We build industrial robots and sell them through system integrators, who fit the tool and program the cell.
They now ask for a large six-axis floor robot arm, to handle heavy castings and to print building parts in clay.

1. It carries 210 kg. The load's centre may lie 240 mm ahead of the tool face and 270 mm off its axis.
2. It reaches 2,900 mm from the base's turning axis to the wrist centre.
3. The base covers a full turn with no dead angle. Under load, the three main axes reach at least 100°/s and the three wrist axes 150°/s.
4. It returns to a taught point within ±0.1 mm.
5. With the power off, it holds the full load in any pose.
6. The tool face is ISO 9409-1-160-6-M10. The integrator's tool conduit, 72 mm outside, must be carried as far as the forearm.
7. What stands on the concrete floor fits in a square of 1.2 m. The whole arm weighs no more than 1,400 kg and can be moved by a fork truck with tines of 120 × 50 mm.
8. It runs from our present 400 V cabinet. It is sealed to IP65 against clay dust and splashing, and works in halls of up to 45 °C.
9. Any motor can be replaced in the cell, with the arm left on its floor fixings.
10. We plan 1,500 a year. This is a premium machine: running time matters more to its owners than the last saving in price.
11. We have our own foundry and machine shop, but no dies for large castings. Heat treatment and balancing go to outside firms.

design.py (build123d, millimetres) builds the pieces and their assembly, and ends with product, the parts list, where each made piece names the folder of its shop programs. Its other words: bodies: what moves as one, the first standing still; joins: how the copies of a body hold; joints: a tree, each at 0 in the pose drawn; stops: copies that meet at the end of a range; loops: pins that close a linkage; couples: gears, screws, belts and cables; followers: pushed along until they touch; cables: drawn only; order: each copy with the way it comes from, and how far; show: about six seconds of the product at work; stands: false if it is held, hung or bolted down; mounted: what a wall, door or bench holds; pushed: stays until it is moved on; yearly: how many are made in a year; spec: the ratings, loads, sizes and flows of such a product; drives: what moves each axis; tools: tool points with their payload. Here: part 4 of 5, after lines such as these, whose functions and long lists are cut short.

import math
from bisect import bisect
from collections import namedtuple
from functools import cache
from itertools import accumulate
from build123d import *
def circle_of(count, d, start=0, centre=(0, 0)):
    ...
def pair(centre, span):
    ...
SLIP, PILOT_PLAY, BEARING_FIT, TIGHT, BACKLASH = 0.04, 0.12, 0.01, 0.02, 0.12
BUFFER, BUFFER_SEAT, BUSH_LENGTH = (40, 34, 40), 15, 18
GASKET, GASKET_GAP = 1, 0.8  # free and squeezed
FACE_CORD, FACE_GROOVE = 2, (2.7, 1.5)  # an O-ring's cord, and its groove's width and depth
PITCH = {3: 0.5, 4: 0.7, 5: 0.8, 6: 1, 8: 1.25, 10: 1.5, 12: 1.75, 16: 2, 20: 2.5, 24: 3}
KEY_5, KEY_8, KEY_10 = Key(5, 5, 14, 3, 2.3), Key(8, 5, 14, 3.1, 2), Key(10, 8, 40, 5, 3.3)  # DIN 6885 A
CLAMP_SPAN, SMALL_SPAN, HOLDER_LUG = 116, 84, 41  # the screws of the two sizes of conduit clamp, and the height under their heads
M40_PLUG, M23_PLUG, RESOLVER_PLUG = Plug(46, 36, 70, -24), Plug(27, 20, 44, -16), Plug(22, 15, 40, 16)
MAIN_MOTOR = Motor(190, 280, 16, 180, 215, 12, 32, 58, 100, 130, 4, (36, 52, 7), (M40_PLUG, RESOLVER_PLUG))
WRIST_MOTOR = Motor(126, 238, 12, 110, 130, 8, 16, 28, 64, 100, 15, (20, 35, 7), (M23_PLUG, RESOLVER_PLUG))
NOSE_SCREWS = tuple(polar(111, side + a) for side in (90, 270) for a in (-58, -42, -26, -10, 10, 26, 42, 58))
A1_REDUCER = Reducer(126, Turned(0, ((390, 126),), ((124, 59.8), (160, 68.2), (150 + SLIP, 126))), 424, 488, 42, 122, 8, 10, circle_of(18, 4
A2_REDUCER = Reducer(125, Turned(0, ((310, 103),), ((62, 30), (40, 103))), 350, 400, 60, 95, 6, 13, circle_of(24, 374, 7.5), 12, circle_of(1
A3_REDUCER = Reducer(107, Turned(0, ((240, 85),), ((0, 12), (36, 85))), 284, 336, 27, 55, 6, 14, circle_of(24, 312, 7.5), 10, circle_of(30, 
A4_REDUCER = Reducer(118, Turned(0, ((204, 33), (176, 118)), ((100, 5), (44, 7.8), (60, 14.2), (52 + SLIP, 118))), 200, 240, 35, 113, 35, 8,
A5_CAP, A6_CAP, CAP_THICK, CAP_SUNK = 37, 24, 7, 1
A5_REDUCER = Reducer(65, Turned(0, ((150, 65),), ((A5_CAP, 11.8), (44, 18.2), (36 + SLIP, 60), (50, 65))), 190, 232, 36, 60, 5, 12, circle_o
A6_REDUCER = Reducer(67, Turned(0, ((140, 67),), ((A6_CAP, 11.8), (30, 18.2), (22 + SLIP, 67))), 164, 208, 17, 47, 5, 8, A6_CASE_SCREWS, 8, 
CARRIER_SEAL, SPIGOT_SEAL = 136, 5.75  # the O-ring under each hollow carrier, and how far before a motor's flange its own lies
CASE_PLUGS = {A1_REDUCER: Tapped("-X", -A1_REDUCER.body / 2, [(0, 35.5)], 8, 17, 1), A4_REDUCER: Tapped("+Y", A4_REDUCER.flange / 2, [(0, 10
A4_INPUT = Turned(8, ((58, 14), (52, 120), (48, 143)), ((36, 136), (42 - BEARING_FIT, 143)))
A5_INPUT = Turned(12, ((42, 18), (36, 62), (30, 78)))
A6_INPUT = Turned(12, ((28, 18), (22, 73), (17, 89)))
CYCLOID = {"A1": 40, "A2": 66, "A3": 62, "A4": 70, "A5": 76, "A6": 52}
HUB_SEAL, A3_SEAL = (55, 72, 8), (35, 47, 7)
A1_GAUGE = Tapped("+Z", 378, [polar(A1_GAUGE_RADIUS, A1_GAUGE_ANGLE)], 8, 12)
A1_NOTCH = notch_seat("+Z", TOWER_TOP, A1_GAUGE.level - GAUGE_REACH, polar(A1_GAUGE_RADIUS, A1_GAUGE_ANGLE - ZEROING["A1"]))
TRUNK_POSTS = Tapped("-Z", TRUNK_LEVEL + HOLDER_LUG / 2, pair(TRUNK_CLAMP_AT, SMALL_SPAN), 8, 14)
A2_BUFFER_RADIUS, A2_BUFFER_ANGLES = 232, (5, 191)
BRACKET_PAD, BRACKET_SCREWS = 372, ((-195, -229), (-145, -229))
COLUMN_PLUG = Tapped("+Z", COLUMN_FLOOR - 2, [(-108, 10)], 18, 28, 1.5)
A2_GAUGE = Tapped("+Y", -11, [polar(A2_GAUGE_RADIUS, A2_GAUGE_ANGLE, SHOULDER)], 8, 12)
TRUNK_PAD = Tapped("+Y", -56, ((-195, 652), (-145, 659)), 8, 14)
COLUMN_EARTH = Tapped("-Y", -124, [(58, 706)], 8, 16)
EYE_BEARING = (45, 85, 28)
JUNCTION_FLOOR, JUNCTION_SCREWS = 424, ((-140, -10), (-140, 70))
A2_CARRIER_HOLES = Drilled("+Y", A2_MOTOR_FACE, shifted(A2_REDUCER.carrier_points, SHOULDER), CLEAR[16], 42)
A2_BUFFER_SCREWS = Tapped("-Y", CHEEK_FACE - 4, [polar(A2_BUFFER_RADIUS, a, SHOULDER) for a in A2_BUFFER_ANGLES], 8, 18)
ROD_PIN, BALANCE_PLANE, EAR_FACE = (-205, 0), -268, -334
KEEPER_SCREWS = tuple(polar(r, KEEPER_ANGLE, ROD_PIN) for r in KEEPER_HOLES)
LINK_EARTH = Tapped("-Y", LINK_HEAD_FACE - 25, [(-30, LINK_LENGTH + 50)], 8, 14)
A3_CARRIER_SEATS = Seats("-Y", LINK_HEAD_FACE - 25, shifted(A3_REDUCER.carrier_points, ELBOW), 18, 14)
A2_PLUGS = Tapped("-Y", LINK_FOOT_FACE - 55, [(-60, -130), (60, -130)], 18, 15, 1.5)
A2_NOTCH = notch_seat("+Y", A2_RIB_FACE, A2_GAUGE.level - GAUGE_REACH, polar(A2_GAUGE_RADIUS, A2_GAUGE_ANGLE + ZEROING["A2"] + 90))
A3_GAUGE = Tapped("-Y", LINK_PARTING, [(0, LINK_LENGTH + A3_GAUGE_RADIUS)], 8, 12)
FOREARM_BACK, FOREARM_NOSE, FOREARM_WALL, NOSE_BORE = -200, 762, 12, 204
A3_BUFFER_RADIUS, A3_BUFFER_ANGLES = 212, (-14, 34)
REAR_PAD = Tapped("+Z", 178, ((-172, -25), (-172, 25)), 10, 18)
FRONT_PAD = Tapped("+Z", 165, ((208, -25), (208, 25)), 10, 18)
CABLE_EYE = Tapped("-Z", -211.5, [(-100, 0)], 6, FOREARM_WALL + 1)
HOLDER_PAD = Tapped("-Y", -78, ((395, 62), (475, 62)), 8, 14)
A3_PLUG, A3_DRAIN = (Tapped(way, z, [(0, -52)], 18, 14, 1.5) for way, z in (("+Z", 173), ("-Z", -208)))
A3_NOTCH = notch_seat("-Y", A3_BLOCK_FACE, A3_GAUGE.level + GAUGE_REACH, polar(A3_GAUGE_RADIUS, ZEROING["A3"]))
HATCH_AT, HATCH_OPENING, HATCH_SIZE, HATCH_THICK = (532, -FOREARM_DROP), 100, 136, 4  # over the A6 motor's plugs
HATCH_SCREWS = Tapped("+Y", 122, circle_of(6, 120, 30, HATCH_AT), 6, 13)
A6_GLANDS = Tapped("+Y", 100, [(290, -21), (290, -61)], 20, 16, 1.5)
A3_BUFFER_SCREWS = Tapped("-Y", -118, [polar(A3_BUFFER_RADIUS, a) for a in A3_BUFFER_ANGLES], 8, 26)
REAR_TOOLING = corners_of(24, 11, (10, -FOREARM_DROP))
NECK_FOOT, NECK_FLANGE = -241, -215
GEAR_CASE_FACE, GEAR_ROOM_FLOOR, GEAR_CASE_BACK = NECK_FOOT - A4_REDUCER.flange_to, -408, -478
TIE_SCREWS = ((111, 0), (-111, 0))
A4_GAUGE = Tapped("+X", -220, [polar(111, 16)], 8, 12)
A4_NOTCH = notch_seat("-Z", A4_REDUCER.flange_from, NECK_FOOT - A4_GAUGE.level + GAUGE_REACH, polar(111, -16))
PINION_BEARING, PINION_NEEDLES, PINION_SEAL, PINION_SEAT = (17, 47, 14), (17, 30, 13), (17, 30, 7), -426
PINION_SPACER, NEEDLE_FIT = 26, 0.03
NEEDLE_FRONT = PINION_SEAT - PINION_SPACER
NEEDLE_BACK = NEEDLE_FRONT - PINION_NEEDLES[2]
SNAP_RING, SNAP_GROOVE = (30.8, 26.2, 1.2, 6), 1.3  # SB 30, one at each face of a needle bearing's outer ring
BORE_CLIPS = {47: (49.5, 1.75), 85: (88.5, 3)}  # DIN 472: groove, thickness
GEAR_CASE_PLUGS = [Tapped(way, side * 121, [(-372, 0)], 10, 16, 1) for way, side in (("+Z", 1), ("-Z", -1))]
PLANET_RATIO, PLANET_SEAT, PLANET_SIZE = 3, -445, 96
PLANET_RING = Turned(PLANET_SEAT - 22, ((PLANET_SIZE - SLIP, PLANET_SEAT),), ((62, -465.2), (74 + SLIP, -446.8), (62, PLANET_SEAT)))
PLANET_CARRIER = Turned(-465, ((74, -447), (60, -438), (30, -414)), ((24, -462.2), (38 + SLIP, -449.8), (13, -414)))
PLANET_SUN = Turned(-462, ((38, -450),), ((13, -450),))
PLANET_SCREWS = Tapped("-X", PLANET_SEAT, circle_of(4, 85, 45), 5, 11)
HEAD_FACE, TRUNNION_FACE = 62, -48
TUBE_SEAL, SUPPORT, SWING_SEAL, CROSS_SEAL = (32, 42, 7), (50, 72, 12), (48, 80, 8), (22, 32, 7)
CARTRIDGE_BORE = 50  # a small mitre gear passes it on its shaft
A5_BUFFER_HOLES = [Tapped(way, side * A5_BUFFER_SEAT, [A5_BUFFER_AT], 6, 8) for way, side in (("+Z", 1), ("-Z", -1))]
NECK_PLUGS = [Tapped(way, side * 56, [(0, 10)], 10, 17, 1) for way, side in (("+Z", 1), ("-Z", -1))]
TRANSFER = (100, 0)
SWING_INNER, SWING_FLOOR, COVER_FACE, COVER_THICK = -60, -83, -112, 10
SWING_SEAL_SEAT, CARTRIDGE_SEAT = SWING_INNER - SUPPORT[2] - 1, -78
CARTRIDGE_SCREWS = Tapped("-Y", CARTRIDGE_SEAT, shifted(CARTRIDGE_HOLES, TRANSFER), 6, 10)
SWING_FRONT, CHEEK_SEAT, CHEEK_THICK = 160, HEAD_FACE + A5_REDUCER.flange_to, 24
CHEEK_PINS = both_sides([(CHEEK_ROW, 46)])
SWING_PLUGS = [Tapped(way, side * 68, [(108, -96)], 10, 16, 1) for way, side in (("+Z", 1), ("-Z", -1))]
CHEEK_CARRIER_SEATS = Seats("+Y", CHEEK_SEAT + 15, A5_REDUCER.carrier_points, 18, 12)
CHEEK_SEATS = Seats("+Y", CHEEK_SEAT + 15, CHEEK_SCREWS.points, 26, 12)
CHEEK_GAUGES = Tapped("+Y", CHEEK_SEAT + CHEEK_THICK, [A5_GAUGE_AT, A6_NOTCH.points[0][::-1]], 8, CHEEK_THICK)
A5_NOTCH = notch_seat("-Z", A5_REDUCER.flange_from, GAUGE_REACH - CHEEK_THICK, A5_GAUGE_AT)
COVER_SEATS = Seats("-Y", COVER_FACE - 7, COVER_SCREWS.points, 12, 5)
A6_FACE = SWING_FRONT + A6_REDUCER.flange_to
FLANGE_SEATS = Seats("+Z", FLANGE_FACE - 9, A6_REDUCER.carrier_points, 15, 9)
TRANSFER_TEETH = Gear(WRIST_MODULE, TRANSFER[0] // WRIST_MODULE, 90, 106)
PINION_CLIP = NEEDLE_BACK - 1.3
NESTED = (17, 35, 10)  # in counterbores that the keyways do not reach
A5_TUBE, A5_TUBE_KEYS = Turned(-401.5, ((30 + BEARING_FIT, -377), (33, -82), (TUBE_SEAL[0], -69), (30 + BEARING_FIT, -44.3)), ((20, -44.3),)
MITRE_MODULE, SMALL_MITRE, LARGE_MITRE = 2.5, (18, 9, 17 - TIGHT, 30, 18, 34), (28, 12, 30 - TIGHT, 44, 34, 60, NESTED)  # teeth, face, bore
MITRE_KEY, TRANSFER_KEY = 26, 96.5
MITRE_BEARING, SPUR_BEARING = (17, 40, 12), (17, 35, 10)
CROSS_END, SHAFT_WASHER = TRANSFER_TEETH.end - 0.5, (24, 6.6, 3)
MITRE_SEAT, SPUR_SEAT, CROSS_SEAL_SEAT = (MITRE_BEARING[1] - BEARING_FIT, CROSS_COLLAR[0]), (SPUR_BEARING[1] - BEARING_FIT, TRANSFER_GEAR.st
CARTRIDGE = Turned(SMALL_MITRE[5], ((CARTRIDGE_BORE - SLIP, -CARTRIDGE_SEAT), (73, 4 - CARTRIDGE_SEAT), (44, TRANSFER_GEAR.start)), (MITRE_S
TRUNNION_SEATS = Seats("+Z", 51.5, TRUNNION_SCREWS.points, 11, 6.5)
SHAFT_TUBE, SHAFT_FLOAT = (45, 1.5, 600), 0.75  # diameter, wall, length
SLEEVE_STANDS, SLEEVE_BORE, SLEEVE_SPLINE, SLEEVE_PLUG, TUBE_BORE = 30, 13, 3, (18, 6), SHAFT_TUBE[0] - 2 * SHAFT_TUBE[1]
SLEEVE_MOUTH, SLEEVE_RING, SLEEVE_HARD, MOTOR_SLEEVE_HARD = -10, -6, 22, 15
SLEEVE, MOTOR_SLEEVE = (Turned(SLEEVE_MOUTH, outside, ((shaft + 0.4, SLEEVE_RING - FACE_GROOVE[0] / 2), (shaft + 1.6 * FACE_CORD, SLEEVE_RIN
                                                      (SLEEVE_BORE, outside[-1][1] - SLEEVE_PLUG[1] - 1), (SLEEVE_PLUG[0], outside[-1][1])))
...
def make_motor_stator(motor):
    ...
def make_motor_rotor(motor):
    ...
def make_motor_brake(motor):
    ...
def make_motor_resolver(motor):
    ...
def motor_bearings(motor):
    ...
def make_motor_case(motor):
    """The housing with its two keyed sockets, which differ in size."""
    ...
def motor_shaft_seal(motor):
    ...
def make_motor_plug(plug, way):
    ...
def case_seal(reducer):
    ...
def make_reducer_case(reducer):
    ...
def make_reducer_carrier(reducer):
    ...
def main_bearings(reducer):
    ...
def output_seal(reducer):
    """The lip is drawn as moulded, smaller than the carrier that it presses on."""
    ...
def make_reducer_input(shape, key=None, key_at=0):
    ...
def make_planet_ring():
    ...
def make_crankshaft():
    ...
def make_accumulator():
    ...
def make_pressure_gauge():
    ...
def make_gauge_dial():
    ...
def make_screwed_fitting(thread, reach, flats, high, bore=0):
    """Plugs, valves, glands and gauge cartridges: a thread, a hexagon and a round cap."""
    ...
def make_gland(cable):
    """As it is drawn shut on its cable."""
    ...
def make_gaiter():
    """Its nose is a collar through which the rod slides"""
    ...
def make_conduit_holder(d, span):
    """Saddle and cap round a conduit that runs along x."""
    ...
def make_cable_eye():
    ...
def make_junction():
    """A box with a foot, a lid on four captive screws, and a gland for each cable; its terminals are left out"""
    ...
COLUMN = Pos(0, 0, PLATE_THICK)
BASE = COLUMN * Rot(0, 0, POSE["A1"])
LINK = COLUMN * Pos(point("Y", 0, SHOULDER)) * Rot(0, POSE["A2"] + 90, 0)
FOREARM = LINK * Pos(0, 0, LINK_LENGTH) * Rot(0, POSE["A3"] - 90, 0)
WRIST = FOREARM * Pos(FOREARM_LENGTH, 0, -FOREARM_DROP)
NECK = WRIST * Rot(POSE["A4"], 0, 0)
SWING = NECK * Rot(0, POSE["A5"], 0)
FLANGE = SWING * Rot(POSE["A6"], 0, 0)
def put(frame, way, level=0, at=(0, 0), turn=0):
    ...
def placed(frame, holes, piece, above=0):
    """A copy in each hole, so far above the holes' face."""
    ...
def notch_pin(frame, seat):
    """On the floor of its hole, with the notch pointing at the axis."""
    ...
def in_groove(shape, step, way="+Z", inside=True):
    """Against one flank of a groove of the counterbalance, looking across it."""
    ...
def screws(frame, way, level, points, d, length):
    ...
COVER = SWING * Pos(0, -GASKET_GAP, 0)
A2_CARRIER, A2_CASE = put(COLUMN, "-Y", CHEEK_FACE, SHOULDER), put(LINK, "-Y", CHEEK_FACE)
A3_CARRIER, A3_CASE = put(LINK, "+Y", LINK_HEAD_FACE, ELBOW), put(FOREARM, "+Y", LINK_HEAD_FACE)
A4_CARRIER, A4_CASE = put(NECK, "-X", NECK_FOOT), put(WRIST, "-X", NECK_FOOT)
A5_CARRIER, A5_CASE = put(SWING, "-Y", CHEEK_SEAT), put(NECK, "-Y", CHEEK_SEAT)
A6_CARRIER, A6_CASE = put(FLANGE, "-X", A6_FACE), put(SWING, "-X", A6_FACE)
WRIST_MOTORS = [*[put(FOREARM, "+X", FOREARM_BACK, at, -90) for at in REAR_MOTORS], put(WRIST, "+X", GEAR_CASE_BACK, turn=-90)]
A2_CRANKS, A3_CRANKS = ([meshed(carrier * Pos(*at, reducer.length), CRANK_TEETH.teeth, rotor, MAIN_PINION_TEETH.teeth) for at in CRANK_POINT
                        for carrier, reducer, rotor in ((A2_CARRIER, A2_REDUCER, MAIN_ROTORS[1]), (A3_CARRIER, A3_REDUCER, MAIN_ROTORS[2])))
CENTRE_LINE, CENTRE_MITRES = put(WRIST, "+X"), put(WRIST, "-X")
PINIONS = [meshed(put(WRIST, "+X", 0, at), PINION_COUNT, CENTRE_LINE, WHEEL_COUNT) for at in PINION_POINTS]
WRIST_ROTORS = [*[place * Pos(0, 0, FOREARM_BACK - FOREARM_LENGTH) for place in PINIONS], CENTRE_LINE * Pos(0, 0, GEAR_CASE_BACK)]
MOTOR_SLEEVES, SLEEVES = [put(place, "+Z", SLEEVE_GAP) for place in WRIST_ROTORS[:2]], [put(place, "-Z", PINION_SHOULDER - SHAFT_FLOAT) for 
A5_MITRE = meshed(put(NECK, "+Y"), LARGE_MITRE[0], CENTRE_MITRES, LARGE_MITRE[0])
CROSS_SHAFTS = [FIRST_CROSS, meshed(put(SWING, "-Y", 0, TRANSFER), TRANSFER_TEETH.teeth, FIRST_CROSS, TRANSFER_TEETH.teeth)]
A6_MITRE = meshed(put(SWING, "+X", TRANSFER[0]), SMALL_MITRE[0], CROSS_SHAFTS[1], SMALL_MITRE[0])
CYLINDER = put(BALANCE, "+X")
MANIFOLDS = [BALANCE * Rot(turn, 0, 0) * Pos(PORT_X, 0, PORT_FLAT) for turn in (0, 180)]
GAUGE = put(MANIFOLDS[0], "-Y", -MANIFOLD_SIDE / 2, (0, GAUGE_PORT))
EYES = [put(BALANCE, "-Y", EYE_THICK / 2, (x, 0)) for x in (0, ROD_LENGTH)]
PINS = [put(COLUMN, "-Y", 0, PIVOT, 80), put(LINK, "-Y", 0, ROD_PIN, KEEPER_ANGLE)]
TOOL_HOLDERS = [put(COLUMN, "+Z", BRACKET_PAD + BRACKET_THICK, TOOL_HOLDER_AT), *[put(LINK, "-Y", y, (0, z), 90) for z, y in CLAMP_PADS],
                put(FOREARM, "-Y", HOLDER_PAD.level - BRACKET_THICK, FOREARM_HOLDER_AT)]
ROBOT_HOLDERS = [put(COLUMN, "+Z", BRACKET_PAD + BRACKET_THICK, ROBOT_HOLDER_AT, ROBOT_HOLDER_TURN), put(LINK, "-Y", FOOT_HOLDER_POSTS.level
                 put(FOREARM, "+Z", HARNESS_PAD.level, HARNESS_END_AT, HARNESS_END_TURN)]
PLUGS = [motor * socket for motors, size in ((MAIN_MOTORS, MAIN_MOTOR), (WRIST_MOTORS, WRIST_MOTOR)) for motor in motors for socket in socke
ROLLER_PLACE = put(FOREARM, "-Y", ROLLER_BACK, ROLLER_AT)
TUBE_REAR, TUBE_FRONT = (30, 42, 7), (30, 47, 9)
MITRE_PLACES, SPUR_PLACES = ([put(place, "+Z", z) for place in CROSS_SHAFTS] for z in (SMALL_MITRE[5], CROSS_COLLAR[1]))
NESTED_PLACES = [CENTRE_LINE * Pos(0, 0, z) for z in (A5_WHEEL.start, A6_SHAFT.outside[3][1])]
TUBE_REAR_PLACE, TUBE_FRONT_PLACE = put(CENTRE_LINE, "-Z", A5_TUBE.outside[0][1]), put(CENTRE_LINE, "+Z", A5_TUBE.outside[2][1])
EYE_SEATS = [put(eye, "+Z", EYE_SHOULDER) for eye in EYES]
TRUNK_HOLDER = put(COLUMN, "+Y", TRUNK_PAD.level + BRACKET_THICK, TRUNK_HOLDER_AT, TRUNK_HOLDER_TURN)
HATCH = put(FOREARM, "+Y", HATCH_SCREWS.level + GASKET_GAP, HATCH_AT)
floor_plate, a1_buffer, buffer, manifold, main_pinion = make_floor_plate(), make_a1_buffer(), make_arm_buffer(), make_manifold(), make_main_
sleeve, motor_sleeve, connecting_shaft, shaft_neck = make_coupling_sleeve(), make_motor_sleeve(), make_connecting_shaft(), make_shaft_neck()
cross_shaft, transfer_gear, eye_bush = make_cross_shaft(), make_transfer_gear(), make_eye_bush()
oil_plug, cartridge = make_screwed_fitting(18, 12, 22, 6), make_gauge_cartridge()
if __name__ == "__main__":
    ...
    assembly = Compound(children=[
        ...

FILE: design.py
        *[A2_CASE * bearing for bearing in main_bearings(A2_REDUCER)],  # A2 main bearing
        A2_CASE * output_seal(A2_REDUCER),  # A2 output seal-1
        A2_CASE * case_seal(A2_REDUCER),  # A2 case seal-1
        *[place * make_crankshaft() for place in A2_CRANKS],  # A2 reducer crankshaft
        *placed(COLUMN, A2_CARRIER_HOLES, make_screw(16, 65)),  # A2 carrier screw
        *screws(A2_CASE, "-Z", A2_REDUCER.flange_from, A2_REDUCER.case_points, 12, 55),  # A2 case screw
        LINK * make_link_arm(),  # Link arm-1
        *[put(COLUMN, "-Y", A2_BUFFER_SCREWS.level, at, a) * buffer for at, a in zip(A2_BUFFER_SCREWS.points, A2_BUFFER_ANGLES)],  # Arm buffer
        *placed(COLUMN, A2_BUFFER_SCREWS, make_buffer_bush()),  # Buffer bush
        *placed(COLUMN, A2_BUFFER_SCREWS, make_screw(8, 30), BUSH_LENGTH),  # Buffer screw

        A3_CARRIER * make_reducer_carrier(A3_REDUCER),  # A3 reducer carrier-1
        A3_CASE * make_reducer_case(A3_REDUCER),  # A3 reducer case-1
        *[A3_CASE * bearing for bearing in main_bearings(A3_REDUCER)],  # A3 main bearing
        A3_CASE * output_seal(A3_REDUCER),  # A3 output seal-1
        A3_CASE * case_seal(A3_REDUCER),  # A3 case seal-1
        *[place * make_crankshaft() for place in A3_CRANKS],  # A3 reducer crankshaft
        *placed(LINK, A3_CARRIER_SEATS, make_screw(10, 45)),  # A3 carrier screw
        *screws(A3_CASE, "-Z", A3_REDUCER.flange_from, A3_REDUCER.case_points, 10, 55),  # A3 case screw
        FOREARM * make_forearm(),  # Forearm-1
        *[put(FOREARM, "+X", FOREARM_BACK + 1, at) * make_ring(18, 0, 7) for at in REAR_TOOLING],  # Blanking plug
        put(FOREARM, "-Y", -33) * make_lip_seal(*A3_SEAL),  # A3 pinion seal-1
        put(HATCH, "+Z", -(GASKET + GASKET_GAP) / 2) * make_hatch_gasket(),  # Hatch gasket-1
        HATCH * make_hatch_cover(),  # Hatch cover-1

        *placed(FOREARM, HATCH_SCREWS, make_screw(6, 16), GASKET_GAP + HATCH_THICK),  # Hatch screw
        *[put(FOREARM, "-Y", A3_BUFFER_SCREWS.level, at, a) * buffer for at, a in zip(A3_BUFFER_SCREWS.points, A3_BUFFER_ANGLES)],  # Arm buffer
        *placed(FOREARM, A3_BUFFER_SCREWS, make_buffer_bush()),  # Buffer bush
        *placed(FOREARM, A3_BUFFER_SCREWS, make_screw(8, 30), BUSH_LENGTH),  # Buffer screw

        *[place * make_motor_case(WRIST_MOTOR) for place in WRIST_MOTORS],  # Wrist motor housing
        *[place * make_motor_stator(WRIST_MOTOR) for place in WRIST_MOTORS],  # Wrist motor stator
        *[place * make_motor_rotor(WRIST_MOTOR) for place in WRIST_ROTORS],  # Wrist motor rotor
        *[place * make_motor_brake(WRIST_MOTOR) for place in WRIST_MOTORS],  # Wrist motor brake
        *[place * make_motor_resolver(WRIST_MOTOR) for place in WRIST_MOTORS],  # Wrist motor resolver
        *[place * bearing for place in WRIST_MOTORS for bearing in motor_bearings(WRIST_MOTOR)],  # Wrist motor bearing
        *[place * motor_shaft_seal(WRIST_MOTOR) for place in WRIST_MOTORS],  # Wrist motor shaft seal
        *[s for place in WRIST_MOTORS for s in screws(place, "-Z", -WRIST_MOTOR.flange, circle_of(4, WRIST_MOTOR.circle, 45), 8, 25)],  # Wrist motor screw
        *[put(place, "+Z", SPIGOT_SEAL) * make_o_ring(99, 5.3) for place in WRIST_MOTORS],  # Wrist motor seal
        *[place * motor_sleeve for place in MOTOR_SLEEVES],  # Motor sleeve
        *[put(place, "+Z", SLEEVE_GAP + SLEEVE_STANDS) * connecting_shaft for place in WRIST_ROTORS[:2]],  # Connecting shaft
        *[put(place, "+Z", SLEEVE_GAP + SLEEVE_STANDS + SHAFT_TUBE[2]) * shaft_neck for place in WRIST_ROTORS[:2]],  # Shaft neck
        *[place * sleeve for place in SLEEVES],  # Coupling sleeve
        *[put(place, "+Z", SLEEVE_RING) * make_o_ring(WRIST_MOTOR.seal[0] - 0.5, FACE_CORD) for place in MOTOR_SLEEVES],  # Motor sleeve seal
        *[put(place, "+Z", SLEEVE_RING) * make_o_ring(PINION_SEAL[0] - 0.5, FACE_CORD) for place in SLEEVES],  # Coupling sleeve seal
        *[put(place, "+Z", shape.inside[SLEEVE_SPLINE][1]) * make_cup_plug() for shape, places in ((MOTOR_SLEEVE, MOTOR_SLEEVES), (SLEEVE, SLEEVES)) for place in places],  # Sleeve plug

        WRIST * make_gear_case(),  # Gear case-1
        PINIONS[0] * make_a4_pinion(),  # A4 pinion-1
        PINIONS[1] * make_a5_pinion(),  # A5 pinion-1
        *[put(place, "+Z", PINION_CLIP) * make_circlip() for place in PINIONS],  # Pinion circlip
        *[put(place, "+Z", GEAR_CASE_BACK + 1) * make_lip_seal(*PINION_SEAL) for place in PINIONS],  # Wrist pinion seal
        *[put(place, "+Z", PINION_SEAT) * make_inner_ring(*PINION_BEARING) for place in PINIONS],  # Pinion bearing inner
        *[put(place, "+Z", PINION_SEAT) * make_outer_ring(*PINION_BEARING) for place in PINIONS],  # Pinion bearing outer
        *[put(place, "+Z", PINION_SEAT + PINION_BEARING[2]) * make_bore_clip(PINION_BEARING[1]) for place in PINIONS],  # Case circlip
        *[put(place, "-Z", PINION_SEAT) * make_ring(22, 17.2, PINION_SPACER) for place in PINIONS],  # Pinion spacer
        *[put(place, "-Z", NEEDLE_FRONT) * make_inner_ring(*PINION_NEEDLES) for place in PINIONS],  # Needle bearing inner
        *[put(place, "-Z", NEEDLE_FRONT) * make_outer_ring(*PINION_NEEDLES) for place in PINIONS],  # Needle bearing outer
        *[put(place, way, z) * make_split_ring(*SNAP_RING) for way, z in (("+Z", NEEDLE_FRONT), ("-Z", NEEDLE_BACK)) for place in PINIONS],  # Needle circlip
        CENTRE_LINE * make_planet_ring(),  # A6 planetary ring-1
        CENTRE_LINE * splined_hub(PLANET_CARRIER, 2),  # A6 planetary carrier-1
        CENTRE_LINE * splined_hub(PLANET_SUN, 0),  # A6 planetary sun-1
        *screws(CENTRE_LINE, "-Z", PLANET_RING.start, PLANET_SCREWS.points, 5, 30),  # Planetary screw
        A4_CARRIER * make_reducer_carrier(A4_REDUCER),  # A4 reducer carrier-1
        A4_CASE * make_reducer_case(A4_REDUCER),  # A4 reducer case-1
        *[A4_CASE * bearing for bearing in main_bearings(A4_REDUCER)],  # A4 main bearing
        A4_CASE * output_seal(A4_REDUCER),  # A4 output seal-1
        A4_CASE * make_reducer_input(A4_INPUT, KEY_8, 128),  # A4 reducer input-1
        *screws(A4_CASE, "-Z", A4_REDUCER.flange_from + 12, TIE_SCREWS, 8, 80),  # Tie screw
        *screws(A4_CASE, "-Z", A4_REDUCER.flange_from, NOSE_SCREWS, 10, 190),  # Nose screw
        CENTRE_LINE * make_a4_wheel(),  # A4 wheel-1
        NECK * make_wrist_neck(),  # Wrist neck-1
        *screws(NECK, "+X", NECK_FLANGE, A4_REDUCER.carrier_points, 8, 45),  # A4 carrier screw
        put(NECK, "-X", 49) * make_ring(52, 0, 7),  # Sealing cap-1
        *[copy for hole in A5_BUFFER_HOLES for copy in placed(NECK, hole, make_screwed_fitting(6, 7, 18, 5.5))],  # A5 buffer

        CENTRE_LINE * make_a5_wheel(),  # A5 wheel-1
        CENTRE_LINE * make_a5_tube(),  # A5 tube-1
        *[CENTRE_LINE * fitted_key(KEY_8, 30, z) for z in A5_TUBE_KEYS],  # Tube key
        TUBE_REAR_PLACE * make_inner_ring(*TUBE_REAR),  # Rear tube bearing inner-1
        TUBE_REAR_PLACE * make_outer_ring(*TUBE_REAR),  # Rear tube bearing outer-1
        TUBE_FRONT_PLACE * make_inner_ring(*TUBE_FRONT),  # Front tube bearing inner-1
        TUBE_FRONT_PLACE * make_outer_ring(*TUBE_FRONT),  # Front tube bearing outer-1
        put(TUBE_FRONT_PLACE, "+Z", -1 - TUBE_SEAL[2]) * make_lip_seal(*TUBE_SEAL),  # A5 tube seal-1
        *[place * make_mitre_gear(*LARGE_MITRE) for place in (CENTRE_MITRES, A5_MITRE)],  # Large mitre gear
        A5_CARRIER * make_reducer_carrier(A5_REDUCER),  # A5 reducer carrier-1
        A5_CASE * make_reducer_case(A5_REDUCER),  # A5 reducer case-1
        *[A5_CASE * bearing for bearing in main_bearings(A5_REDUCER)],  # A5 main bearing
        A5_CASE * output_seal(A5_REDUCER),  # A5 output seal-1
        A5_CASE * case_seal(A5_REDUCER),  # A5 case seal-1
        put(A5_MITRE, "-Z", CHEEK_SEAT) * make_reducer_input(A5_INPUT, KEY_8, 70),  # A5 reducer input-1
        put(A5_CARRIER, "+Z", CAP_SUNK) * make_ring(A5_CAP, 0, CAP_THICK),  # A5 carrier cap-1
        *screws(A5_CASE, "-Z", A5_REDUCER.flange_from, A5_REDUCER.case_points, 8, 35),  # A5 case screw
        put(NECK, "-Y") * make_trunnion(),  # Trunnion-1
        put(NECK, "-Y", TRUNNION_FACE + FACE_GROOVE[1] / 2) * make_o_ring(CARTRIDGE_BORE + 1, FACE_CORD),  # Trunnion seal-1
        *placed(put(NECK, "-Y"), TRUNNION_SEATS, make_screw(6, 12)),  # Trunnion screw
        put(NECK, "-Y", SWING_INNER) * make_inner_ring(*SUPPORT),  # Support bearing inner-1
        put(NECK, "-Y", SWING_INNER) * make_outer_ring(*SUPPORT),  # Support bearing outer-1
        put(SWING, "-Y", SWING_SEAL_SEAT) * make_lip_seal(*SWING_SEAL),  # Swing seal-1
        put(NECK, "+Y", -CROSS_SEAL_SEAT - CROSS_SEAL[2]) * make_lip_seal(*CROSS_SEAL),  # Cross shaft seal-1
        *[plug for frame, holes in ((WRIST, GEAR_CASE_PLUGS), (NECK, NECK_PLUGS), (SWING, SWING_PLUGS)) for hole in holes for plug in placed(frame, hole, make_taper_plug())],  # Wrist oil plug
        SWING * make_swing_housing(),  # Swing housing-1
        SWING * make_swing_cheek(),  # Swing cheek-1
        *placed(SWING, CHEEK_CARRIER_SEATS, make_screw(10, 35)),  # A5 carrier screw
        *placed(SWING, CHEEK_SEATS, make_screw(16, 40)),  # Cheek screw
        put(SWING, "+Y", CHEEK_SEAT - 14, CHEEK_PINS[0]) * make_ring(10 + BEARING_FIT, 0, 24),  # Cheek dowel-1
        put(SWING, "+Y", CHEEK_SEAT, CHEEK_PINS[1]) * make_locating_pin(10, 14, 10, TIGHT, True),  # Cheek diamond pin-1

        CENTRE_LINE * make_a6_shaft(),  # A6 shaft-1
        *[place * make_inner_ring(*NESTED) for place in NESTED_PLACES],  # Nested bearing inner
        *[place * make_outer_ring(*NESTED) for place in NESTED_PLACES],  # Nested bearing outer
        *[place * make_mitre_gear(*SMALL_MITRE) for place in (CENTRE_MITRES, *CROSS_SHAFTS, A6_MITRE)],  # Small mitre gear
        *[put(place, "-Z", SMALL_MITRE[4]) * make_circlip() for place in (CENTRE_MITRES, *CROSS_SHAFTS)],  # Gear circlip
        *[place * cross_shaft for place in CROSS_SHAFTS],  # Cross shaft
        *[place * make_inner_ring(*MITRE_BEARING) for place in MITRE_PLACES],  # Mitre bearing inner
        *[place * make_outer_ring(*MITRE_BEARING) for place in MITRE_PLACES],  # Mitre bearing outer
        *[place * make_inner_ring(*SPUR_BEARING) for place in SPUR_PLACES],  # Spur bearing inner
        *[place * make_outer_ring(*SPUR_BEARING) for place in SPUR_PLACES],  # Spur bearing outer
        put(SWING, "-Y", 0, TRANSFER) * make_bearing_cartridge(),  # Bearing cartridge-1
        *screws(SWING, "-Y", -CARTRIDGE.outside[1][1], CARTRIDGE_SCREWS.points, 6, 12),  # Cartridge screw
        *[place * fitted_key(KEY_5, 17, MITRE_KEY) for place in (CENTRE_MITRES, *CROSS_SHAFTS)],  # Gear key
        *[place * fitted_key(KEY_5, 17, TRANSFER_KEY) for place in CROSS_SHAFTS],  # Gear key
        *[place * transfer_gear for place in CROSS_SHAFTS],  # Transfer gear
        *[put(place, "+Z", TRANSFER_TEETH.end) * make_ring(*SHAFT_WASHER) for place in CROSS_SHAFTS],  # Shaft washer
        *[put(place, "+Z", TRANSFER_TEETH.end + SHAFT_WASHER[2]) * make_screw(6, 16) for place in CROSS_SHAFTS],  # Shaft screw
        put(SWING, "-Y", COVER_FACE + (GASKET - GASKET_GAP) / 2) * make_cover_gasket(),  # Cover gasket-1
        COVER * make_oval_cover(),  # Oval cover-1
        *placed(COVER, COVER_SEATS, make_screw(6, 16)),  # Cover screw
        A6_CARRIER * make_reducer_carrier(A6_REDUCER),  # A6 reducer carrier-1
        A6_CASE * make_reducer_case(A6_REDUCER),  # A6 reducer case-1
        *[A6_CASE * bearing for bearing in main_bearings(A6_REDUCER)],  # A6 main bearing
        A6_CASE * output_seal(A6_REDUCER),  # A6 output seal-1
        A6_CASE * case_seal(A6_REDUCER),  # A6 case seal-1
        put(A6_MITRE, "-Z", A6_FACE - TRANSFER[0]) * make_reducer_input(A6_INPUT, KEY_5, 81),  # A6 reducer input-1
        put(A6_CARRIER, "+Z", CAP_SUNK) * make_ring(A6_CAP, 0, CAP_THICK),  # A6 carrier cap-1
        *screws(A6_CASE, "-Z", A6_REDUCER.flange_from, A6_REDUCER.case_points, 8, 40),  # A6 case screw
        put(FLANGE, "+X") * make_tool_flange(),  # Tool flange-1
        *placed(put(FLANGE, "+X"), FLANGE_SEATS, make_screw(8, 40)),  # A6 carrier screw

        EYES[0] * make_rear_eye(),  # Rear eye-1
        CYLINDER * make_cylinder_bottom(),  # Cylinder bottom-1
        CYLINDER * make_cylinder_barrel(),  # Cylinder barrel-1
        in_groove(CYLINDER_HEAD, 3) * make_split_ring(73.4, 68, 1.5, 0.2),  # Barrel back-up ring-1
        in_groove(CYLINDER_HEAD, 3) * Pos(0, 0, 4) * make_o_ring(67.2, 3.5),  # Barrel sealing ring-1
        CYLINDER * make_lock_ring(),  # Lock ring-1
        *placed(CYLINDER, BARREL_VENT, make_screwed_fitting(6, 6, 10, 8, 2)),  # Breather
        CYLINDER * make_cylinder_head(),  # Cylinder head-1
        in_groove(CYLINDER_HEAD, 6) * make_ring(40 + SLIP, 36 + 1.5 * SLIP, 12),  # Rod guide bush-1
        *[in_groove(CYLINDER_HEAD, k, "-Z") * make_u_ring(36, 44, 5.8) for k in (8, 10)],  # Rod seal
        in_groove(CYLINDER_HEAD, 12) * make_u_ring(36, 44, 4.8),  # Rod wiper-1
        CYLINDER * make_gaiter(),  # Rod gaiter-1
        *[put(CYLINDER, "+Z", z) * make_ring(70, 67.6, 10) for z in (443, 499)],  # Gaiter clip
        CYLINDER * make_piston(),  # Piston-1
        in_groove(PISTON, 1, inside=False) * make_u_ring(50, 60, 7.3),  # Piston seal-1
        put(CYLINDER, "+Z", PISTON.inside[0][1] + 2) * make_o_ring(20.5, 2.5),  # Piston bore seal-1
        CYLINDER * make_piston_rod(),  # Piston rod-1
        EYES[1] * make_rod_eye(),  # Rod eye-1
        *[place * manifold for place in MANIFOLDS],  # Manifold
        *[put(place, "+Z", 0.75) * make_o_ring(14, 2) for place in MANIFOLDS],  # Manifold seal
        *[s for place in MANIFOLDS for s in placed(place, MANIFOLD_SEATS, make_screw(6, 80))],  # Manifold screw
        *[put(place, "-X", -MANIFOLD_SIDE / 2, (0, ACCUMULATOR_PORT)) * make_accumulator() for place in MANIFOLDS],  # Accumulator
        GAUGE * make_pressure_gauge(),  # Pressure gauge-1
        GAUGE * make_gauge_dial(),  # Gauge dial-1
        *[put(place, "+Y", MANIFOLD_SIDE / 2, (0, GAUGE_PORT)) * make_screwed_fitting(12, 10, 19, 26) for place in MANIFOLDS],  # Fill valve
        put(MANIFOLDS[1], "-Y", -MANIFOLD_SIDE / 2, (0, GAUGE_PORT)) * make_screwed_fitting(12, 10, 19, 10),  # Burst plug-1
        *[place * make_inner_ring(*EYE_BEARING) for place in EYE_SEATS],  # Eye bearing inner
        *[place * make_outer_ring(*EYE_BEARING) for place in EYE_SEATS],  # Eye bearing outer
        *[put(place, "+Z", EYE_BEARING[2]) * make_bore_clip(EYE_BEARING[1]) for place in EYE_SEATS],  # Eye circlip
        *[nipple for eye, (_, hole) in zip(EYES, (REAR_GREASE, ROD_GREASE)) for nipple in placed(eye, hole, make_screwed_fitting(6, 5.5, 9, 13))],  # Grease nipple
        put(EYE_SEATS[0], "+Z", EYE_BEARING[2]) * make_ring(EYE_COLLAR, EYE_BEARING[0] + 0.2, EYE_SPACER),  # Eye washer-1
        *[put(EYE_SEATS[1], way, z) * eye_bush for way, z in (("+Z", 0), ("-Z", EYE_BEARING[2]))],  # Eye bush
        PINS[0] * make_pivot_pin(),  # Pivot pin-1
        put(PINS[0], "+Z", PIVOT_END) * make_pivot_keeper(),  # Pivot keeper-1
        *screws(PINS[0], "+Z", PIVOT_END + KEEPER_THICK, PIN_SCREWS, 8, 16),  # Keeper screw
        PINS[1] * make_rod_pin(),  # Rod pin-1
        put(PINS[1], "+Z", -EAR_FACE) * make_rod_keeper(),  # Rod keeper-1
        *screws(LINK, "-Y", EAR_FACE - KEEPER_THICK, KEEPER_SCREWS, 8, 16),  # Keeper screw

        put(COLUMN, "+Z", BRACKET_PAD) * make_column_bracket(),  # Column bracket-1
        *screws(COLUMN, "+Z", BRACKET_PAD + BRACKET_THICK, BRACKET_SCREWS, 10, 25),  # Column bracket screw
        put(FOREARM, "-Y", HOLDER_PAD.level) * make_forearm_bracket(),  # Forearm bracket-1
        *placed(FOREARM, HOLDER_PAD, make_screw(8, 20), BRACKET_THICK),  # Forearm bracket screw
        *[place * make_conduit_holder(TOOL_CONDUIT, CLAMP_SPAN) for place in TOOL_HOLDERS],  # Conduit holder
        *[place * make_conduit_holder(ROBOT_CONDUIT, SMALL_SPAN) for place in ROBOT_HOLDERS],  # Harness holder
        *[s for place in TOOL_HOLDERS for s in screws(place, "+Z", HOLDER_LUG, pair((0, 0), CLAMP_SPAN), 8, 50)],  # Holder screw
        *[s for place in ROBOT_HOLDERS for s in screws(place, "+Z", HOLDER_LUG, pair((0, 0), SMALL_SPAN), 8, 50)],  # Holder screw
        put(COLUMN, "-Y", TRUNK_PAD.level + BRACKET_THICK) * make_trunk_bracket(),  # Trunk bracket-1
        *placed(COLUMN, TRUNK_PAD, make_screw(8, 20), BRACKET_THICK),  # Trunk bracket screw
        TRUNK_HOLDER * make_conduit_holder(TOOL_CONDUIT, CLAMP_SPAN),  # Conduit holder-5
        *[*screws(TRUNK_HOLDER, "+Z", HOLDER_LUG, pair((0, 0), CLAMP_SPAN), 8, 50), *placed(BASE, TRUNK_POSTS, make_screw(8, 50), HOLDER_LUG)],  # Holder screw
        *[*placed(LINK, LINK_EARTH, make_screw(8, 12)), *placed(COLUMN, COLUMN_EARTH, make_screw(8, 12))],  # Earth screw
        COLUMN * make_junction(),  # Column junction-1
        *screws(COLUMN, "+Z", JUNCTION_FOOT, JUNCTION_SCREWS, 8, 20),  # Junction screw
        *placed(FOREARM, CABLE_EYE, make_cable_eye()),  # Cable eye
        *[place * make_motor_plug(M40_PLUG, -1) for place in PLUGS[:6:2]],  # Main motor plug
        *[place * make_motor_plug(M23_PLUG, -1) for place in PLUGS[6:10:2]],  # Motor plug
        *[place * make_motor_plug(RESOLVER_PLUG, -1) for place in PLUGS[1:10:2]],  # Resolver plug
        PLUGS[10] * make_motor_plug(M23_PLUG, 1),  # Nose motor plug-1
        PLUGS[11] * make_motor_plug(RESOLVER_PLUG, 1),  # Nose resolver plug-1
        put(FOREARM, "+Y", A6_GLANDS.level, A6_GLANDS.points[0]) * make_gland(11),  # Power gland-1
        put(FOREARM, "+Y", A6_GLANDS.level, A6_GLANDS.points[1]) * make_gland(8),  # Signal gland-1
        *[*placed(COLUMN, COLUMN_PLUG, oil_plug), *placed(LINK, A2_PLUGS, oil_plug), *placed(FOREARM, A3_PLUG, oil_plug), *placed(FOREARM, A3_DRAIN, oil_plug)],  # Oil plug
        *[c for frame, holes in ((COLUMN, A1_GAUGE), (COLUMN, A2_GAUGE), (LINK, A3_GAUGE), (NECK, A4_GAUGE), (SWING, CHEEK_GAUGES)) for c in placed(frame, holes, cartridge)],  # Gauge cartridge
        *[notch_pin(*seat) for seat in ((BASE, A1_NOTCH), (LINK, A2_NOTCH), (FOREARM, A3_NOTCH), (A4_CASE, A4_NOTCH), (A5_CASE, A5_NOTCH))],  # Notch pin
        *[*placed(FOREARM, REAR_PAD, make_stud(), 54), *placed(FOREARM, FRONT_PAD, make_stud(), 54)],  # Pad stud
        *[*placed(FOREARM, REAR_PAD, make_nut(), RAIL_THICK), *placed(FOREARM, FRONT_PAD, make_nut())],  # Pad nut
        put(FOREARM, "+Z", REAR_PAD.level) * make_roller_bracket(),  # Roller bracket-1
        ROLLER_PLACE * make_hose_roller(),  # Hose roller-1
        ROLLER_PLACE * make_roller_axle(),  # Roller axle-1
        *screws(ROLLER_PLACE, "+Z", ROLLER_AXLE.outside[-1][1], [(0, 0)], 8, 65),  # Roller screw
        put(ROLLER_PLACE, "-Z", -RAIL_THICK) * make_nut(8, 13, 6.8),  # Roller nut-1
    ])


# ================================================================ product
def copies(name, first, last=None):
    return [f"{name}-{k}" for k in range(first, (last or first) + 1)]


def ones(*names):
    return [f"{name}-1" for name in names]


def made(name, material, finish, **more):
    return {name: {"folder": name.lower().replace(" ", "_"), "material": material, "finish": finish, **more}}


def bought(what, finish=None, grams=None, material=None, **more):
    return {key: value for key, value in {"bought": what, "finish": finish, "grams": grams, "material": material, **more}.items() if value}


def thread(male, d, start, end, at=(0, 0), pitch=0):
    return {"male": male, "d": d, "pitch": pitch or PITCH[d], "from": [*at, start], "to": [*at, end]}

def motor_pieces(name, what, grams, threads=()):
    finishes = {"housing": "black paint", "stator": "copper", "rotor": "steel", "brake": "blackened steel", "resolver": "aluminium", "bearing": "steel"}
    parts = {f"{name} motor {part}": bought(what, finish, g, threads=threads if part == "rotor" else ()) for (part, finish), g in zip(finishes.items(), grams)}
    return {**parts, f"{name} motor shaft seal": bought(what, "black rubber", 12, "rubber FKM")}


def reducer_pieces(axis, reducer, rated, finish, case, carrier, bearing, drive):
    what = f"cycloidal reducer {CYCLOID[axis]}:1, {rated} N m, with angular-contact main bearings"
    holes = [thread(False, reducer.carrier_screw, 0, 2 * reducer.carrier_screw + 6, at) for at in reducer.carrier_points]
    ports = []
    if plug := CASE_PLUGS.get(reducer):
        ports.append({**thread(False, plug.d, 0, 0, pitch=plug.pitch), **{end: list(point(plug.way[1], plug.level + z, plug.points[0])) for end, z in (("from", 0), ("to", plug.depth if plug.way[0] == "-" else -plug.depth))}})
    return {f"{axis} reducer case": bought(what, finish, case, "steel", threads=ports), f"{axis} reducer carrier": bought(what, finish, carrier, "steel", threads=holes),
            f"{axis} main bearing": bought(what, "steel", bearing, "steel"), f"{axis} output seal": bought(what, "black rubber", bearing // 12, "rubber FKM"),
            f"{axis} reducer {'crankshaft' if axis in ('A2', 'A3') else 'input'}": bought(what, "steel", drive, "steel")}


def bearing_pieces(name, what, grams=0):
    return {f"{name} bearing {ring}": bought(what, "steel", grams * share) for ring, share in (("inner", 1), ("outer", 2))}


ORANGE, BLACK = "#e8590f paint", "#1c1c1e paint"
IRON, ALUMINIUM, GEAR_STEEL, SHAFT_STEEL = "ductile iron", "aluminium A356", "case-hardening steel 16MnCr5", "alloy steel 42CrMo4"
PLATE_STEEL, SHEET_STEEL = "structural steel S355", "mild steel S235"
SCREWS = {"Tower": "M8x16", "Panel": "M6x16", "Socket": "M4x16", "Earth": "M8x12", "Box": "M4x12", "Board": "M3x6", "A1 carrier": "M16x65", "A1 case": "M16x100",
          "Lug": "M16x120", "A1 pinion": "M8x45", "Main motor": "M12x35", "Main pinion": "M8x120", "A2 carrier": "M16x65", "A2 case": "M12x55", "Buffer": "M8x30",
          "A3 carrier": "M10x45", "A3 case": "M10x55", "Wrist motor": "M8x25", "Tie": "M8x80", "Nose": "M10x190", "A4 carrier": "M8x45", "A5 case": "M8x35",
          "Trunnion": "M6x12", "A5 carrier": "M10x35", "Cheek": "M16x40 12.9", "Shaft": "M6x16", "Cover": "M6x16", "A6 case": "M8x40", "A6 carrier": "M8x40",
          "Manifold": "M6x80", "Keeper": "M8x16", "Column bracket": "M10x25", "Forearm bracket": "M8x20", "Holder": "M8x50", "Junction": "M8x20", "Roller": "M8x65",
          "Hatch": "M6x16", "Cartridge": "M6x12", "Planetary": "M5x30", "Trunk bracket": "M8x20"}
# The A3 case and nose screws reach 2.7 diameters into the forearm's A356-T6, and are tightened to 65 N m, about 38 kN.
# Screws that turn, that clamp rubber or plastic, or whose holes open into the forearm.
LOCKED = ("Trunnion", "Cartridge", "Planetary", "Shaft", "Keeper", "A1 pinion", "Main pinion", "Roller", "Cover", "Box", "Holder", "Junction", "Buffer", "Wrist motor", "A3 case", "Hatch")
O_RINGS = {"Piston bore": "20.5x2.5", "Manifold": "14x2", "Main motor": "169x5.3", "Wrist motor": "99x5.3", "Trunnion": "51x2", "Motor sleeve": "19.5x2", "Coupling sleeve": "16.5x2",
           "Guide foot": "125x2", "Carrier": "136x2", "A1 case": "426x2", "A2 case": "352x2", "A3 case": "286x2", "A5 case": "192x2", "A6 case": "166x2"}
pieces = {
    **made("Floor plate", PLATE_STEEL, "#3a3d42 paint"), **made("Base", IRON, BLACK), **made("Guide tube", "steel C45", "blackened steel"),
    **made("Trailing stop", "steel C45", "blackened steel"), **made("Stop lug", PLATE_STEEL, ORANGE), **made("Tower cover", SHEET_STEEL, BLACK),
    **made("A1 buffer", "rubber NBR", "#e9e4d2 rubber"), **made("Arm buffer", "rubber NBR", "#e9e4d2 rubber"),
    **made("Connector panel", SHEET_STEEL, "zinc steel"), **made("Resolver box", ALUMINIUM, "aluminium"), **made("Resolver board", "FR4", "green plastic"),
    **made("Column", IRON, ORANGE), **made("Link arm", IRON, ORANGE), **made("Gear case", ALUMINIUM, ORANGE),
    **made("Forearm", ALUMINIUM, ORANGE, threads=[thread(False, cut.d, cut.level, cut.level - cut.depth, at) for cut in (REAR_PAD, FRONT_PAD) for at in cut.points]),
    **made("Wrist neck", IRON, ORANGE), **made("Swing housing", IRON, ORANGE), **made("Swing cheek", IRON, ORANGE), **made("Oval cover", ALUMINIUM, ORANGE),
    **{k: v for name in ("A1 pinion", "Main pinion", "A4 pinion", "A5 pinion", "A4 wheel", "A5 wheel", "Transfer gear", "Motor sleeve", "Coupling sleeve")
       for k, v in made(name, GEAR_STEEL, "steel").items()},
    **{k: v for name in ("A5 tube", "A6 shaft", "Cross shaft", "Trunnion", "Bearing cartridge", "Tool flange", "Pivot pin", "Rod pin", "Eye bush") for k, v in made(name, SHAFT_STEEL, "steel").items()},
    **{k: v for name in ("Connecting shaft", "Shaft neck") for k, v in made(name, PLATE_STEEL, "steel").items()},
    **made("Cover gasket", "rubber NBR", "black rubber"), **made("Box gasket", "rubber NBR", "black rubber"),
    **made("Hatch cover", SHEET_STEEL, ORANGE), **made("Hatch gasket", "rubber NBR", "black rubber"),
    **made("Rear eye", PLATE_STEEL, BLACK), **made("Cylinder bottom", PLATE_STEEL, BLACK), **made("Manifold", PLATE_STEEL, BLACK),
    **made("Cylinder barrel", PLATE_STEEL, BLACK, threads=[thread(True, 72, BARREL.outside[1][1], BARREL.outside[2][1], pitch=2)]),
    **made("Cylinder head", PLATE_STEEL, BLACK, threads=[thread(False, 72, CYLINDER_HEAD.start, CYLINDER_HEAD.inside[0][1], pitch=2)]),
    **made("Lock ring", PLATE_STEEL, "blackened steel", threads=[thread(False, *step_of(LOCK_RING, 0, True), pitch=2)]),
    **made("Piston", "phosphor bronze", "bronze", threads=[thread(False, 24, PISTON.start, PISTON.inside[0][1], pitch=2)]),
    **made("Piston rod", SHAFT_STEEL, "chrome", threads=[thread(True, 24, PISTON_ROD.start, PISTON_ROD.outside[0][1], pitch=2),
                                                          thread(True, 24, PISTON_ROD.outside[3][1], PISTON_ROD.outside[4][1], pitch=2)]),
    **made("Rod eye", PLATE_STEEL, BLACK, threads=[{"male": False, "d": 24, "pitch": 2, "from": [-ROD_TANG, 0, EYE_THICK / 2], "to": [EYE_THREAD - ROD_TANG, 0, EYE_THICK / 2]}]),
    **made("Pivot keeper", SHEET_STEEL, BLACK), **made("Rod keeper", SHEET_STEEL, BLACK), **made("Column bracket", PLATE_STEEL, BLACK), **made("Forearm bracket", SHEET_STEEL, BLACK),
    **made("Trunk bracket", SHEET_STEEL, BLACK), **made("Roller bracket", PLATE_STEEL, "zinc steel"), **made("Hose roller", "acetal (POM)", "#e6e4de plastic"), **made("Roller axle", "stainless steel 303", "stainless steel"),
    **motor_pieces("Main", "AC servo motor 400 V 6.5 kW, 32 N m, 6000 rpm, with shaft seal, resolver, winding sensor and 24 V brake 60 N m", (8000, 10000, 6000, 2400, 300, 150),
                   [thread(False, 8, MAIN_MOTOR.shaft_length, MAIN_MOTOR.shaft_length - 20)]),
    **motor_pieces("Wrist", "AC servo motor 400 V 2.8 kW, 9 N m, 7000 rpm, with splined shaft, shaft seal, resolver, winding sensor and 24 V brake 12 N m", (2800, 3700, 1900, 900, 200, 50)),
    **reducer_pieces("A1", A1_REDUCER, 7000, ORANGE, 42000, 66000, 1300, 7000), **reducer_pieces("A2", A2_REDUCER, 7000, ORANGE, 23000, 46000, 1800, 1600),
    **reducer_pieces("A3", A3_REDUCER, 5000, ORANGE, 15000, 24000, 1600, 1600), **reducer_pieces("A4", A4_REDUCER, 1600, ORANGE, 8000, 13000, 400, 1100),
    **reducer_pieces("A5", A5_REDUCER, 1600, ORANGE, 4500, 6000, 700, 500), **reducer_pieces("A6", A6_REDUCER, 800, ORANGE, 4000, 5000, 300, 200),
    **{f"A6 planetary {part}": bought(f"planetary gear set {PLANET_RATIO}:1, 45 N m, 7000 rpm, hardened, with splined sun and carrier", "steel", grams, "steel")
       for part, grams in (("ring", 480), ("carrier", 520), ("sun", 85))},
    **bearing_pieces("Mitre", "ball bearing 6203 C3 17x40x12", 22), **bearing_pieces("Spur", "ball bearing 6003 C3 17x35x10", 13),
    **bearing_pieces("Nested", "sealed ball bearing 6003-2RS C3 17x35x10", 13),
    **bearing_pieces("Pinion", "ball bearing 6303 C3 17x47x14", 38), **bearing_pieces("Needle", "needle roller bearing NA4903 17x30x13", 12),
    **bearing_pieces("Rear tube", "sealed ball bearing 61806-2RS C3 30x42x7", 9), **bearing_pieces("Front tube", "ball bearing 61906 C3 30x47x9", 16),
    **bearing_pieces("Support", "sealed ball bearing 61910-2RS 50x72x12", 45), **bearing_pieces("Eye", "sealed spherical roller bearing BS2-2209-2RS 45x85x28, with grease groove", 220),
    **{f"{name} screw": bought(f"ISO4762 {size}" + " with thread lock" * (name in LOCKED)) for name, size in SCREWS.items()},
    "Large mitre gear": bought("ground mitre gear, module 2.5, 28 teeth, bore 30 P6 with keyway, counterbore 35 M6", "steel", 260, GEAR_STEEL),
    "Small mitre gear": bought("ground mitre gear, module 2.5, 18 teeth, bore 17 P6 with keyway", "steel", 90, GEAR_STEEL),
    "Floor anchor": bought("resin floor anchor M16 with nut and washer", "zinc steel", 150), "Cheek dowel": bought("hardened dowel pin ISO 8734 10x24", "steel", 15),
    "Locating pin": bought("round locating pin 20x50", "steel", 120), "Foot diamond pin": bought("diamond locating pin 20x50", "steel", 105),
    "Foot bolt": bought("ISO4017 M24x55"), "Foot washer": bought("ISO7089 M24"), "Pad stud": bought("ROD M10x70"), "Pad nut": bought("ISO4032 M10"),
    "Cheek diamond pin": bought("hardened diamond locating pin 10x24", "steel", 13), "Roller nut": bought("ISO4032 M8"), "Earth nut": bought("ISO4032 M8"), "Earth stud": bought("ROD M8x30"),
    "Eye washer": bought("spacer ring 45x55x10", "steel", 60), "Pinion spacer": bought("spacer ring 17x22x26", "steel", 30),
    **{f"{name} circlip": bought(f"circlip DIN 472 {d}x{BORE_CLIPS[d][1]}", "blackened steel", grams, "spring steel", flexible=True) for name, d, grams in (("Case", 47, 7), ("Eye", 85, 25))},
    "Grease nipple": bought("grease nipple DIN 71412 A M6 with cap", "#d8c53a plastic", 4, "steel", threads=[thread(True, 6, 0, -5.5)]),
    "Shaft washer": bought("hardened shaft end washer 6.6x24x3", "steel", 10),
    "Needle circlip": bought("snap ring for bores SB 30x1.2", "blackened steel", 2, "spring steel", flexible=True),
    **{f"{name} circlip": bought("circlip DIN 471 17x1", "blackened steel", 1, "spring steel", flexible=True) for name in ("Pinion", "Gear")},
    "Sleeve plug": bought("cup plug DIN 443 18", "steel", 4, "steel"), "Gear key": bought("parallel key DIN 6885 A 5x5x14", "steel", 2),
    "Tube key": bought("parallel key DIN 6885-3 A 8x5x14", "steel", 4),
    **{name: bought(f"lip seal DIN 3760 {size}", "black rubber", grams, "rubber FKM") for name, size, grams in (
        ("Guide tube seal", "120x150x12", 110), ("Pinion hub seal", "55x72x8", 28), ("A3 pinion seal", "35x47x7", 12), ("Wrist pinion seal", "17x30x7", 7),
        ("A5 tube seal", "32x42x7", 9), ("Cross shaft seal", "22x32x7", 7), ("Swing seal", "48x80x8", 42))},
    **{f"{axis} carrier cap": bought(f"sealing cap {d}x{CAP_THICK}", "black rubber", grams, "rubber NBR") for axis, d, grams in (("A5", A5_CAP, 9), ("A6", A6_CAP, 4))},
    "Sealing cap": bought("sealing cap 52x7", "black rubber", 18, "rubber NBR"), "Barrel sealing ring": bought("ORING 67.2x3.5", material="rubber NBR"),
    **{name: bought(f"polyurethane {what}", "#2a62b8 rubber", grams, "TPU") for name, what, grams in (
        ("Rod seal", "U-ring rod seal 36x44x5.8, 400 bar", 3), ("Piston seal", "U-ring piston seal 50x60x7.3, 400 bar", 6), ("Rod wiper", "wiper ring 36x44x4.8", 2))},
    "Barrel back-up ring": bought("split PTFE back-up ring 68x73.4x1.5", "white plastic", 2, "PTFE", flexible=True),
    "Rod guide bush": bought("wrapped bronze guide bush with PTFE lining 36x40x12", "bronze", 24, "phosphor bronze"),
    "Pinion sealing ring": bought("copper sealing ring 8x12x1", "copper", 0.5, "copper"), "Blanking plug": bought("sealing cap 18x7", "black rubber", 2, "rubber NBR"),
    **{f"{name} seal": bought(f"ORING {size}", material="rubber NBR") for name, size in O_RINGS.items()},
    "Buffer bush": bought("flanged spacer bush 8.4x12x18", "zinc steel", 10, "steel"),
    "Rod gaiter": bought("rod gaiter 36/62", "black rubber", 70, "rubber NBR"), "Gaiter clip": bought("hose clip 68", "stainless steel", 20, "stainless steel 304", flexible=True),
    # The oil is filled to 150 bar at 20 C, with the link arm upright.
    "Accumulator": bought("diaphragm accumulator 0.95 l, 400 bar, nitrogen at 135 bar, with port seal", BLACK, 4200, "steel", threads=[thread(True, 16, 0, -11, pitch=1.5)]),
    "Pressure gauge": bought("pressure gauge 63, 600 bar, with port seal", "stainless steel", 190, threads=[thread(True, 12, 0, -10, pitch=1.5)]),
    "Gauge dial": bought("pressure gauge 63, 600 bar, with port seal", "white paint", 10),
    "Fill valve": bought("test coupling M12x1.5 with cap and port seal, 630 bar", "#d8c53a paint", 50, "steel", threads=[thread(True, 12, 0, -10, pitch=1.5)]),
    "Burst plug": bought("burst disc plug M12x1.5 with port seal, 400 bar", "zinc steel", 30, threads=[thread(True, 12, 0, -10, pitch=1.5)]),
    "Breather": bought("breather plug M6 with sintered filter", "brass", 4, threads=[thread(True, 6, 0, -6)]),
    "Case plug": bought("oil plug M8x1 with seal", "zinc steel", 6, threads=[thread(True, 8, 0, -8, pitch=1)]),
    "Oil plug": bought("magnetic oil plug M18x1.5 with seal", "zinc steel", 40, threads=[thread(True, 18, 0, -12, pitch=1.5)]),
    "Wrist oil plug": bought("taper oil plug DIN 906 M10x1", "zinc steel", 4, threads=[thread(True, 10, -1, -9, pitch=1)]),
    "Gauge cartridge": bought("zeroing gauge cartridge M8 with sprung feeler, 6 mm stroke, and cap", "blackened steel", 25, threads=[thread(True, 8, 0, -10)]),
    "Notch pin": bought("hardened zeroing pin 8x32 with notch", "steel", 12),
    "A5 buffer": bought("rubber stop buffer with M6 stud and thread sealant", "black rubber", 6, threads=[thread(True, 6, 0, -7)]),
    **{f"{name} gland": bought(f"cable gland M20x1.5 for {d} mm", "black plastic", 12, threads=[thread(True, 20, 0, -9, pitch=1.5)]) for name, d in (("Trunk", 12), ("Power", 11), ("Signal", 8))},
    "Data cable socket": bought("keyed round data socket, 17 poles, 24 V 3 A", "nickel", 50, threads=[thread(True, 20, 0, -6, pitch=1.5)]),
    "Motor cable socket": bought("keyed motor connector, bulkhead housing 24 B with seal, 690 V 70 A, 18 phase and 12 brake contacts and earth", "grey paint", 450),
    "Socket hood": bought("rear hood 24 B with seal, earth terminal and gland for 30 mm, IP65", "grey paint", 330, threads=[thread(False, 4, 0, 10, at) for at in SOCKET_HOLES]),
    "Main motor plug": bought("keyed angled power plug, size M40, 630 V 70 A", "nickel", 330), "Motor plug": bought("keyed angled power plug, size M23, 630 V 30 A", "nickel", 90),
    "Nose motor plug": bought("keyed angled power plug, size M23, tail to the rear, 630 V 30 A", "nickel", 90),
    "Resolver plug": bought("keyed angled signal plug, size M17, 8 poles and shield, 60 V 3 A", "nickel", 50),
    "Nose resolver plug": bought("keyed angled signal plug, size M17, tail to the rear, 8 poles and shield, 60 V 3 A", "nickel", 50),
    "Trunk clamp": bought("two-part cable clamp for 30 and 12 mm", "black plastic", 100, "PA6"), "Cable eye": bought("cable eye with M6 stud and thread sealant", "blackened steel", 14, "steel", threads=[thread(True, 6, 0, -11)]),
    "Conduit holder": bought("two-part conduit clamp NW70 with cable star", "black plastic", 140, "PA6"), "Harness holder": bought("two-part conduit clamp NW48 with cable star", "black plastic", 90, "PA6"),
    "Column junction": bought("junction box with plug-in terminals and split glands, 3.5 l, 690 V, IP65", "black plastic", 2200),
}


def motor_fixed(size, k):
    return [*[f"{size} motor {part}-{k}" for part in ("housing", "stator", "brake", "resolver", "shaft seal")], *copies(f"{size} motor bearing", 2 * k - 1, 2 * k)]


def motor_screws(size, k):
    return copies(f"{size} motor screw", 4 * k - 3, 4 * k)


def long_shaft(k):
    return [f"{name}-{k}" for name in ("Motor sleeve", "Connecting shaft", "Shaft neck", "Coupling sleeve")]


def reducer_case(axis):
    return [f"{axis} reducer case-1", f"{axis} output seal-1", *copies(f"{axis} main bearing", 1, 2)]


bodies = {
    "base": [],
    "trailing stop": ones("Trailing stop"),
    "column": [*ones("Column", "Stop lug", "Guide tube seal", "A2 reducer carrier", "Pivot pin", "Pivot keeper", "Eye bearing inner", "Column bracket", "Conduit holder",
                     "Harness holder", "Column junction", "Oil plug", "A1 case seal", "Case plug", "Eye washer", "Trunk bracket"), "Carrier seal-2", "Earth screw-2", *copies("Main motor seal", 1, 2),
               *reducer_case("A1"), *motor_fixed("Main", 1), *motor_fixed("Main", 2), *copies("Main motor screw", 1, 8),
               *copies("A1 case screw", 1, 14), *copies("Lug screw", 1, 4), *copies("Pinion hub seal", 1, 2), *copies("A2 carrier screw", 1, 16), *copies("Arm buffer", 1, 2),
               *copies("Buffer bush", 1, 2), *copies("Buffer screw", 1, 2), *copies("Keeper screw", 1, 2), *copies("Column bracket screw", 1, 2), *copies("Holder screw", 1, 2), *copies("Holder screw", 9, 10),
               *copies("Junction screw", 1, 2), *copies("Main motor plug", 1, 2), *copies("Resolver plug", 1, 2), *copies("Gauge cartridge", 1, 2),
               "Conduit holder-5", *copies("Holder screw", 15, 16), *copies("Trunk bracket screw", 1, 2)],
    "link arm": [*ones("Link arm", "A3 reducer carrier", "Rod pin", "Rod keeper", "A2 case seal", "Earth screw"), *reducer_case("A2"), "Eye bearing inner-2", *copies("Eye bush", 1, 2), *copies("A2 case screw", 1, 24),
                 *copies("A3 carrier screw", 1, 30), *copies("Keeper screw", 3, 6), *copies("Conduit holder", 2, 3), *copies("Holder screw", 3, 6), *copies("Oil plug", 2, 3),
                 "Gauge cartridge-3", "Notch pin-2", "Harness holder-2", *copies("Holder screw", 11, 12)],
    "forearm": [*ones("Forearm", "A3 pinion seal", "Gear case", "Forearm bracket", "Cable eye", "Roller bracket", "Roller axle", "Roller screw", "Roller nut"),
                "A3 case seal-1", "Case plug-2", "Main motor seal-3", *copies("Wrist motor seal", 1, 3), *copies("Blanking plug", 1, 4), "A6 planetary ring-1", *copies("Planetary screw", 1, 4),
                *reducer_case("A3"), *reducer_case("A4"), *motor_fixed("Main", 3), *motor_screws("Main", 3), *motor_fixed("Wrist", 1), *motor_fixed("Wrist", 2)[:5], *motor_fixed("Wrist", 3)[:5],
                *copies("Wrist motor screw", 1, 12), *copies("A3 case screw", 1, 24), *copies("Arm buffer", 3, 4), *copies("Buffer bush", 3, 4), *copies("Buffer screw", 3, 4), *copies("Wrist pinion seal", 1, 2),
                *copies("Pinion bearing outer", 1, 2), *copies("Needle bearing outer", 1, 2), *copies("Needle circlip", 1, 4), *copies("Case circlip", 1, 2), *copies("Wrist oil plug", 1, 2),
                *ones("Hatch cover", "Hatch gasket"), *copies("Hatch screw", 1, 6), *copies("Tie screw", 1, 2), *copies("Nose screw", 1, 16), *copies("Forearm bracket screw", 1, 2), "Conduit holder-4",
                *copies("Holder screw", 7, 8), "Harness holder-3", *copies("Holder screw", 13, 14), "Main motor plug-3", *copies("Motor plug", 1, 2), *copies("Resolver plug", 3, 5),
                *ones("Nose motor plug", "Nose resolver plug", "Power gland", "Signal gland"), *copies("Oil plug", 4, 5), *copies("Notch pin", 3, 4),
                *copies("Pad stud", 1, 4), *copies("Pad nut", 1, 4)],
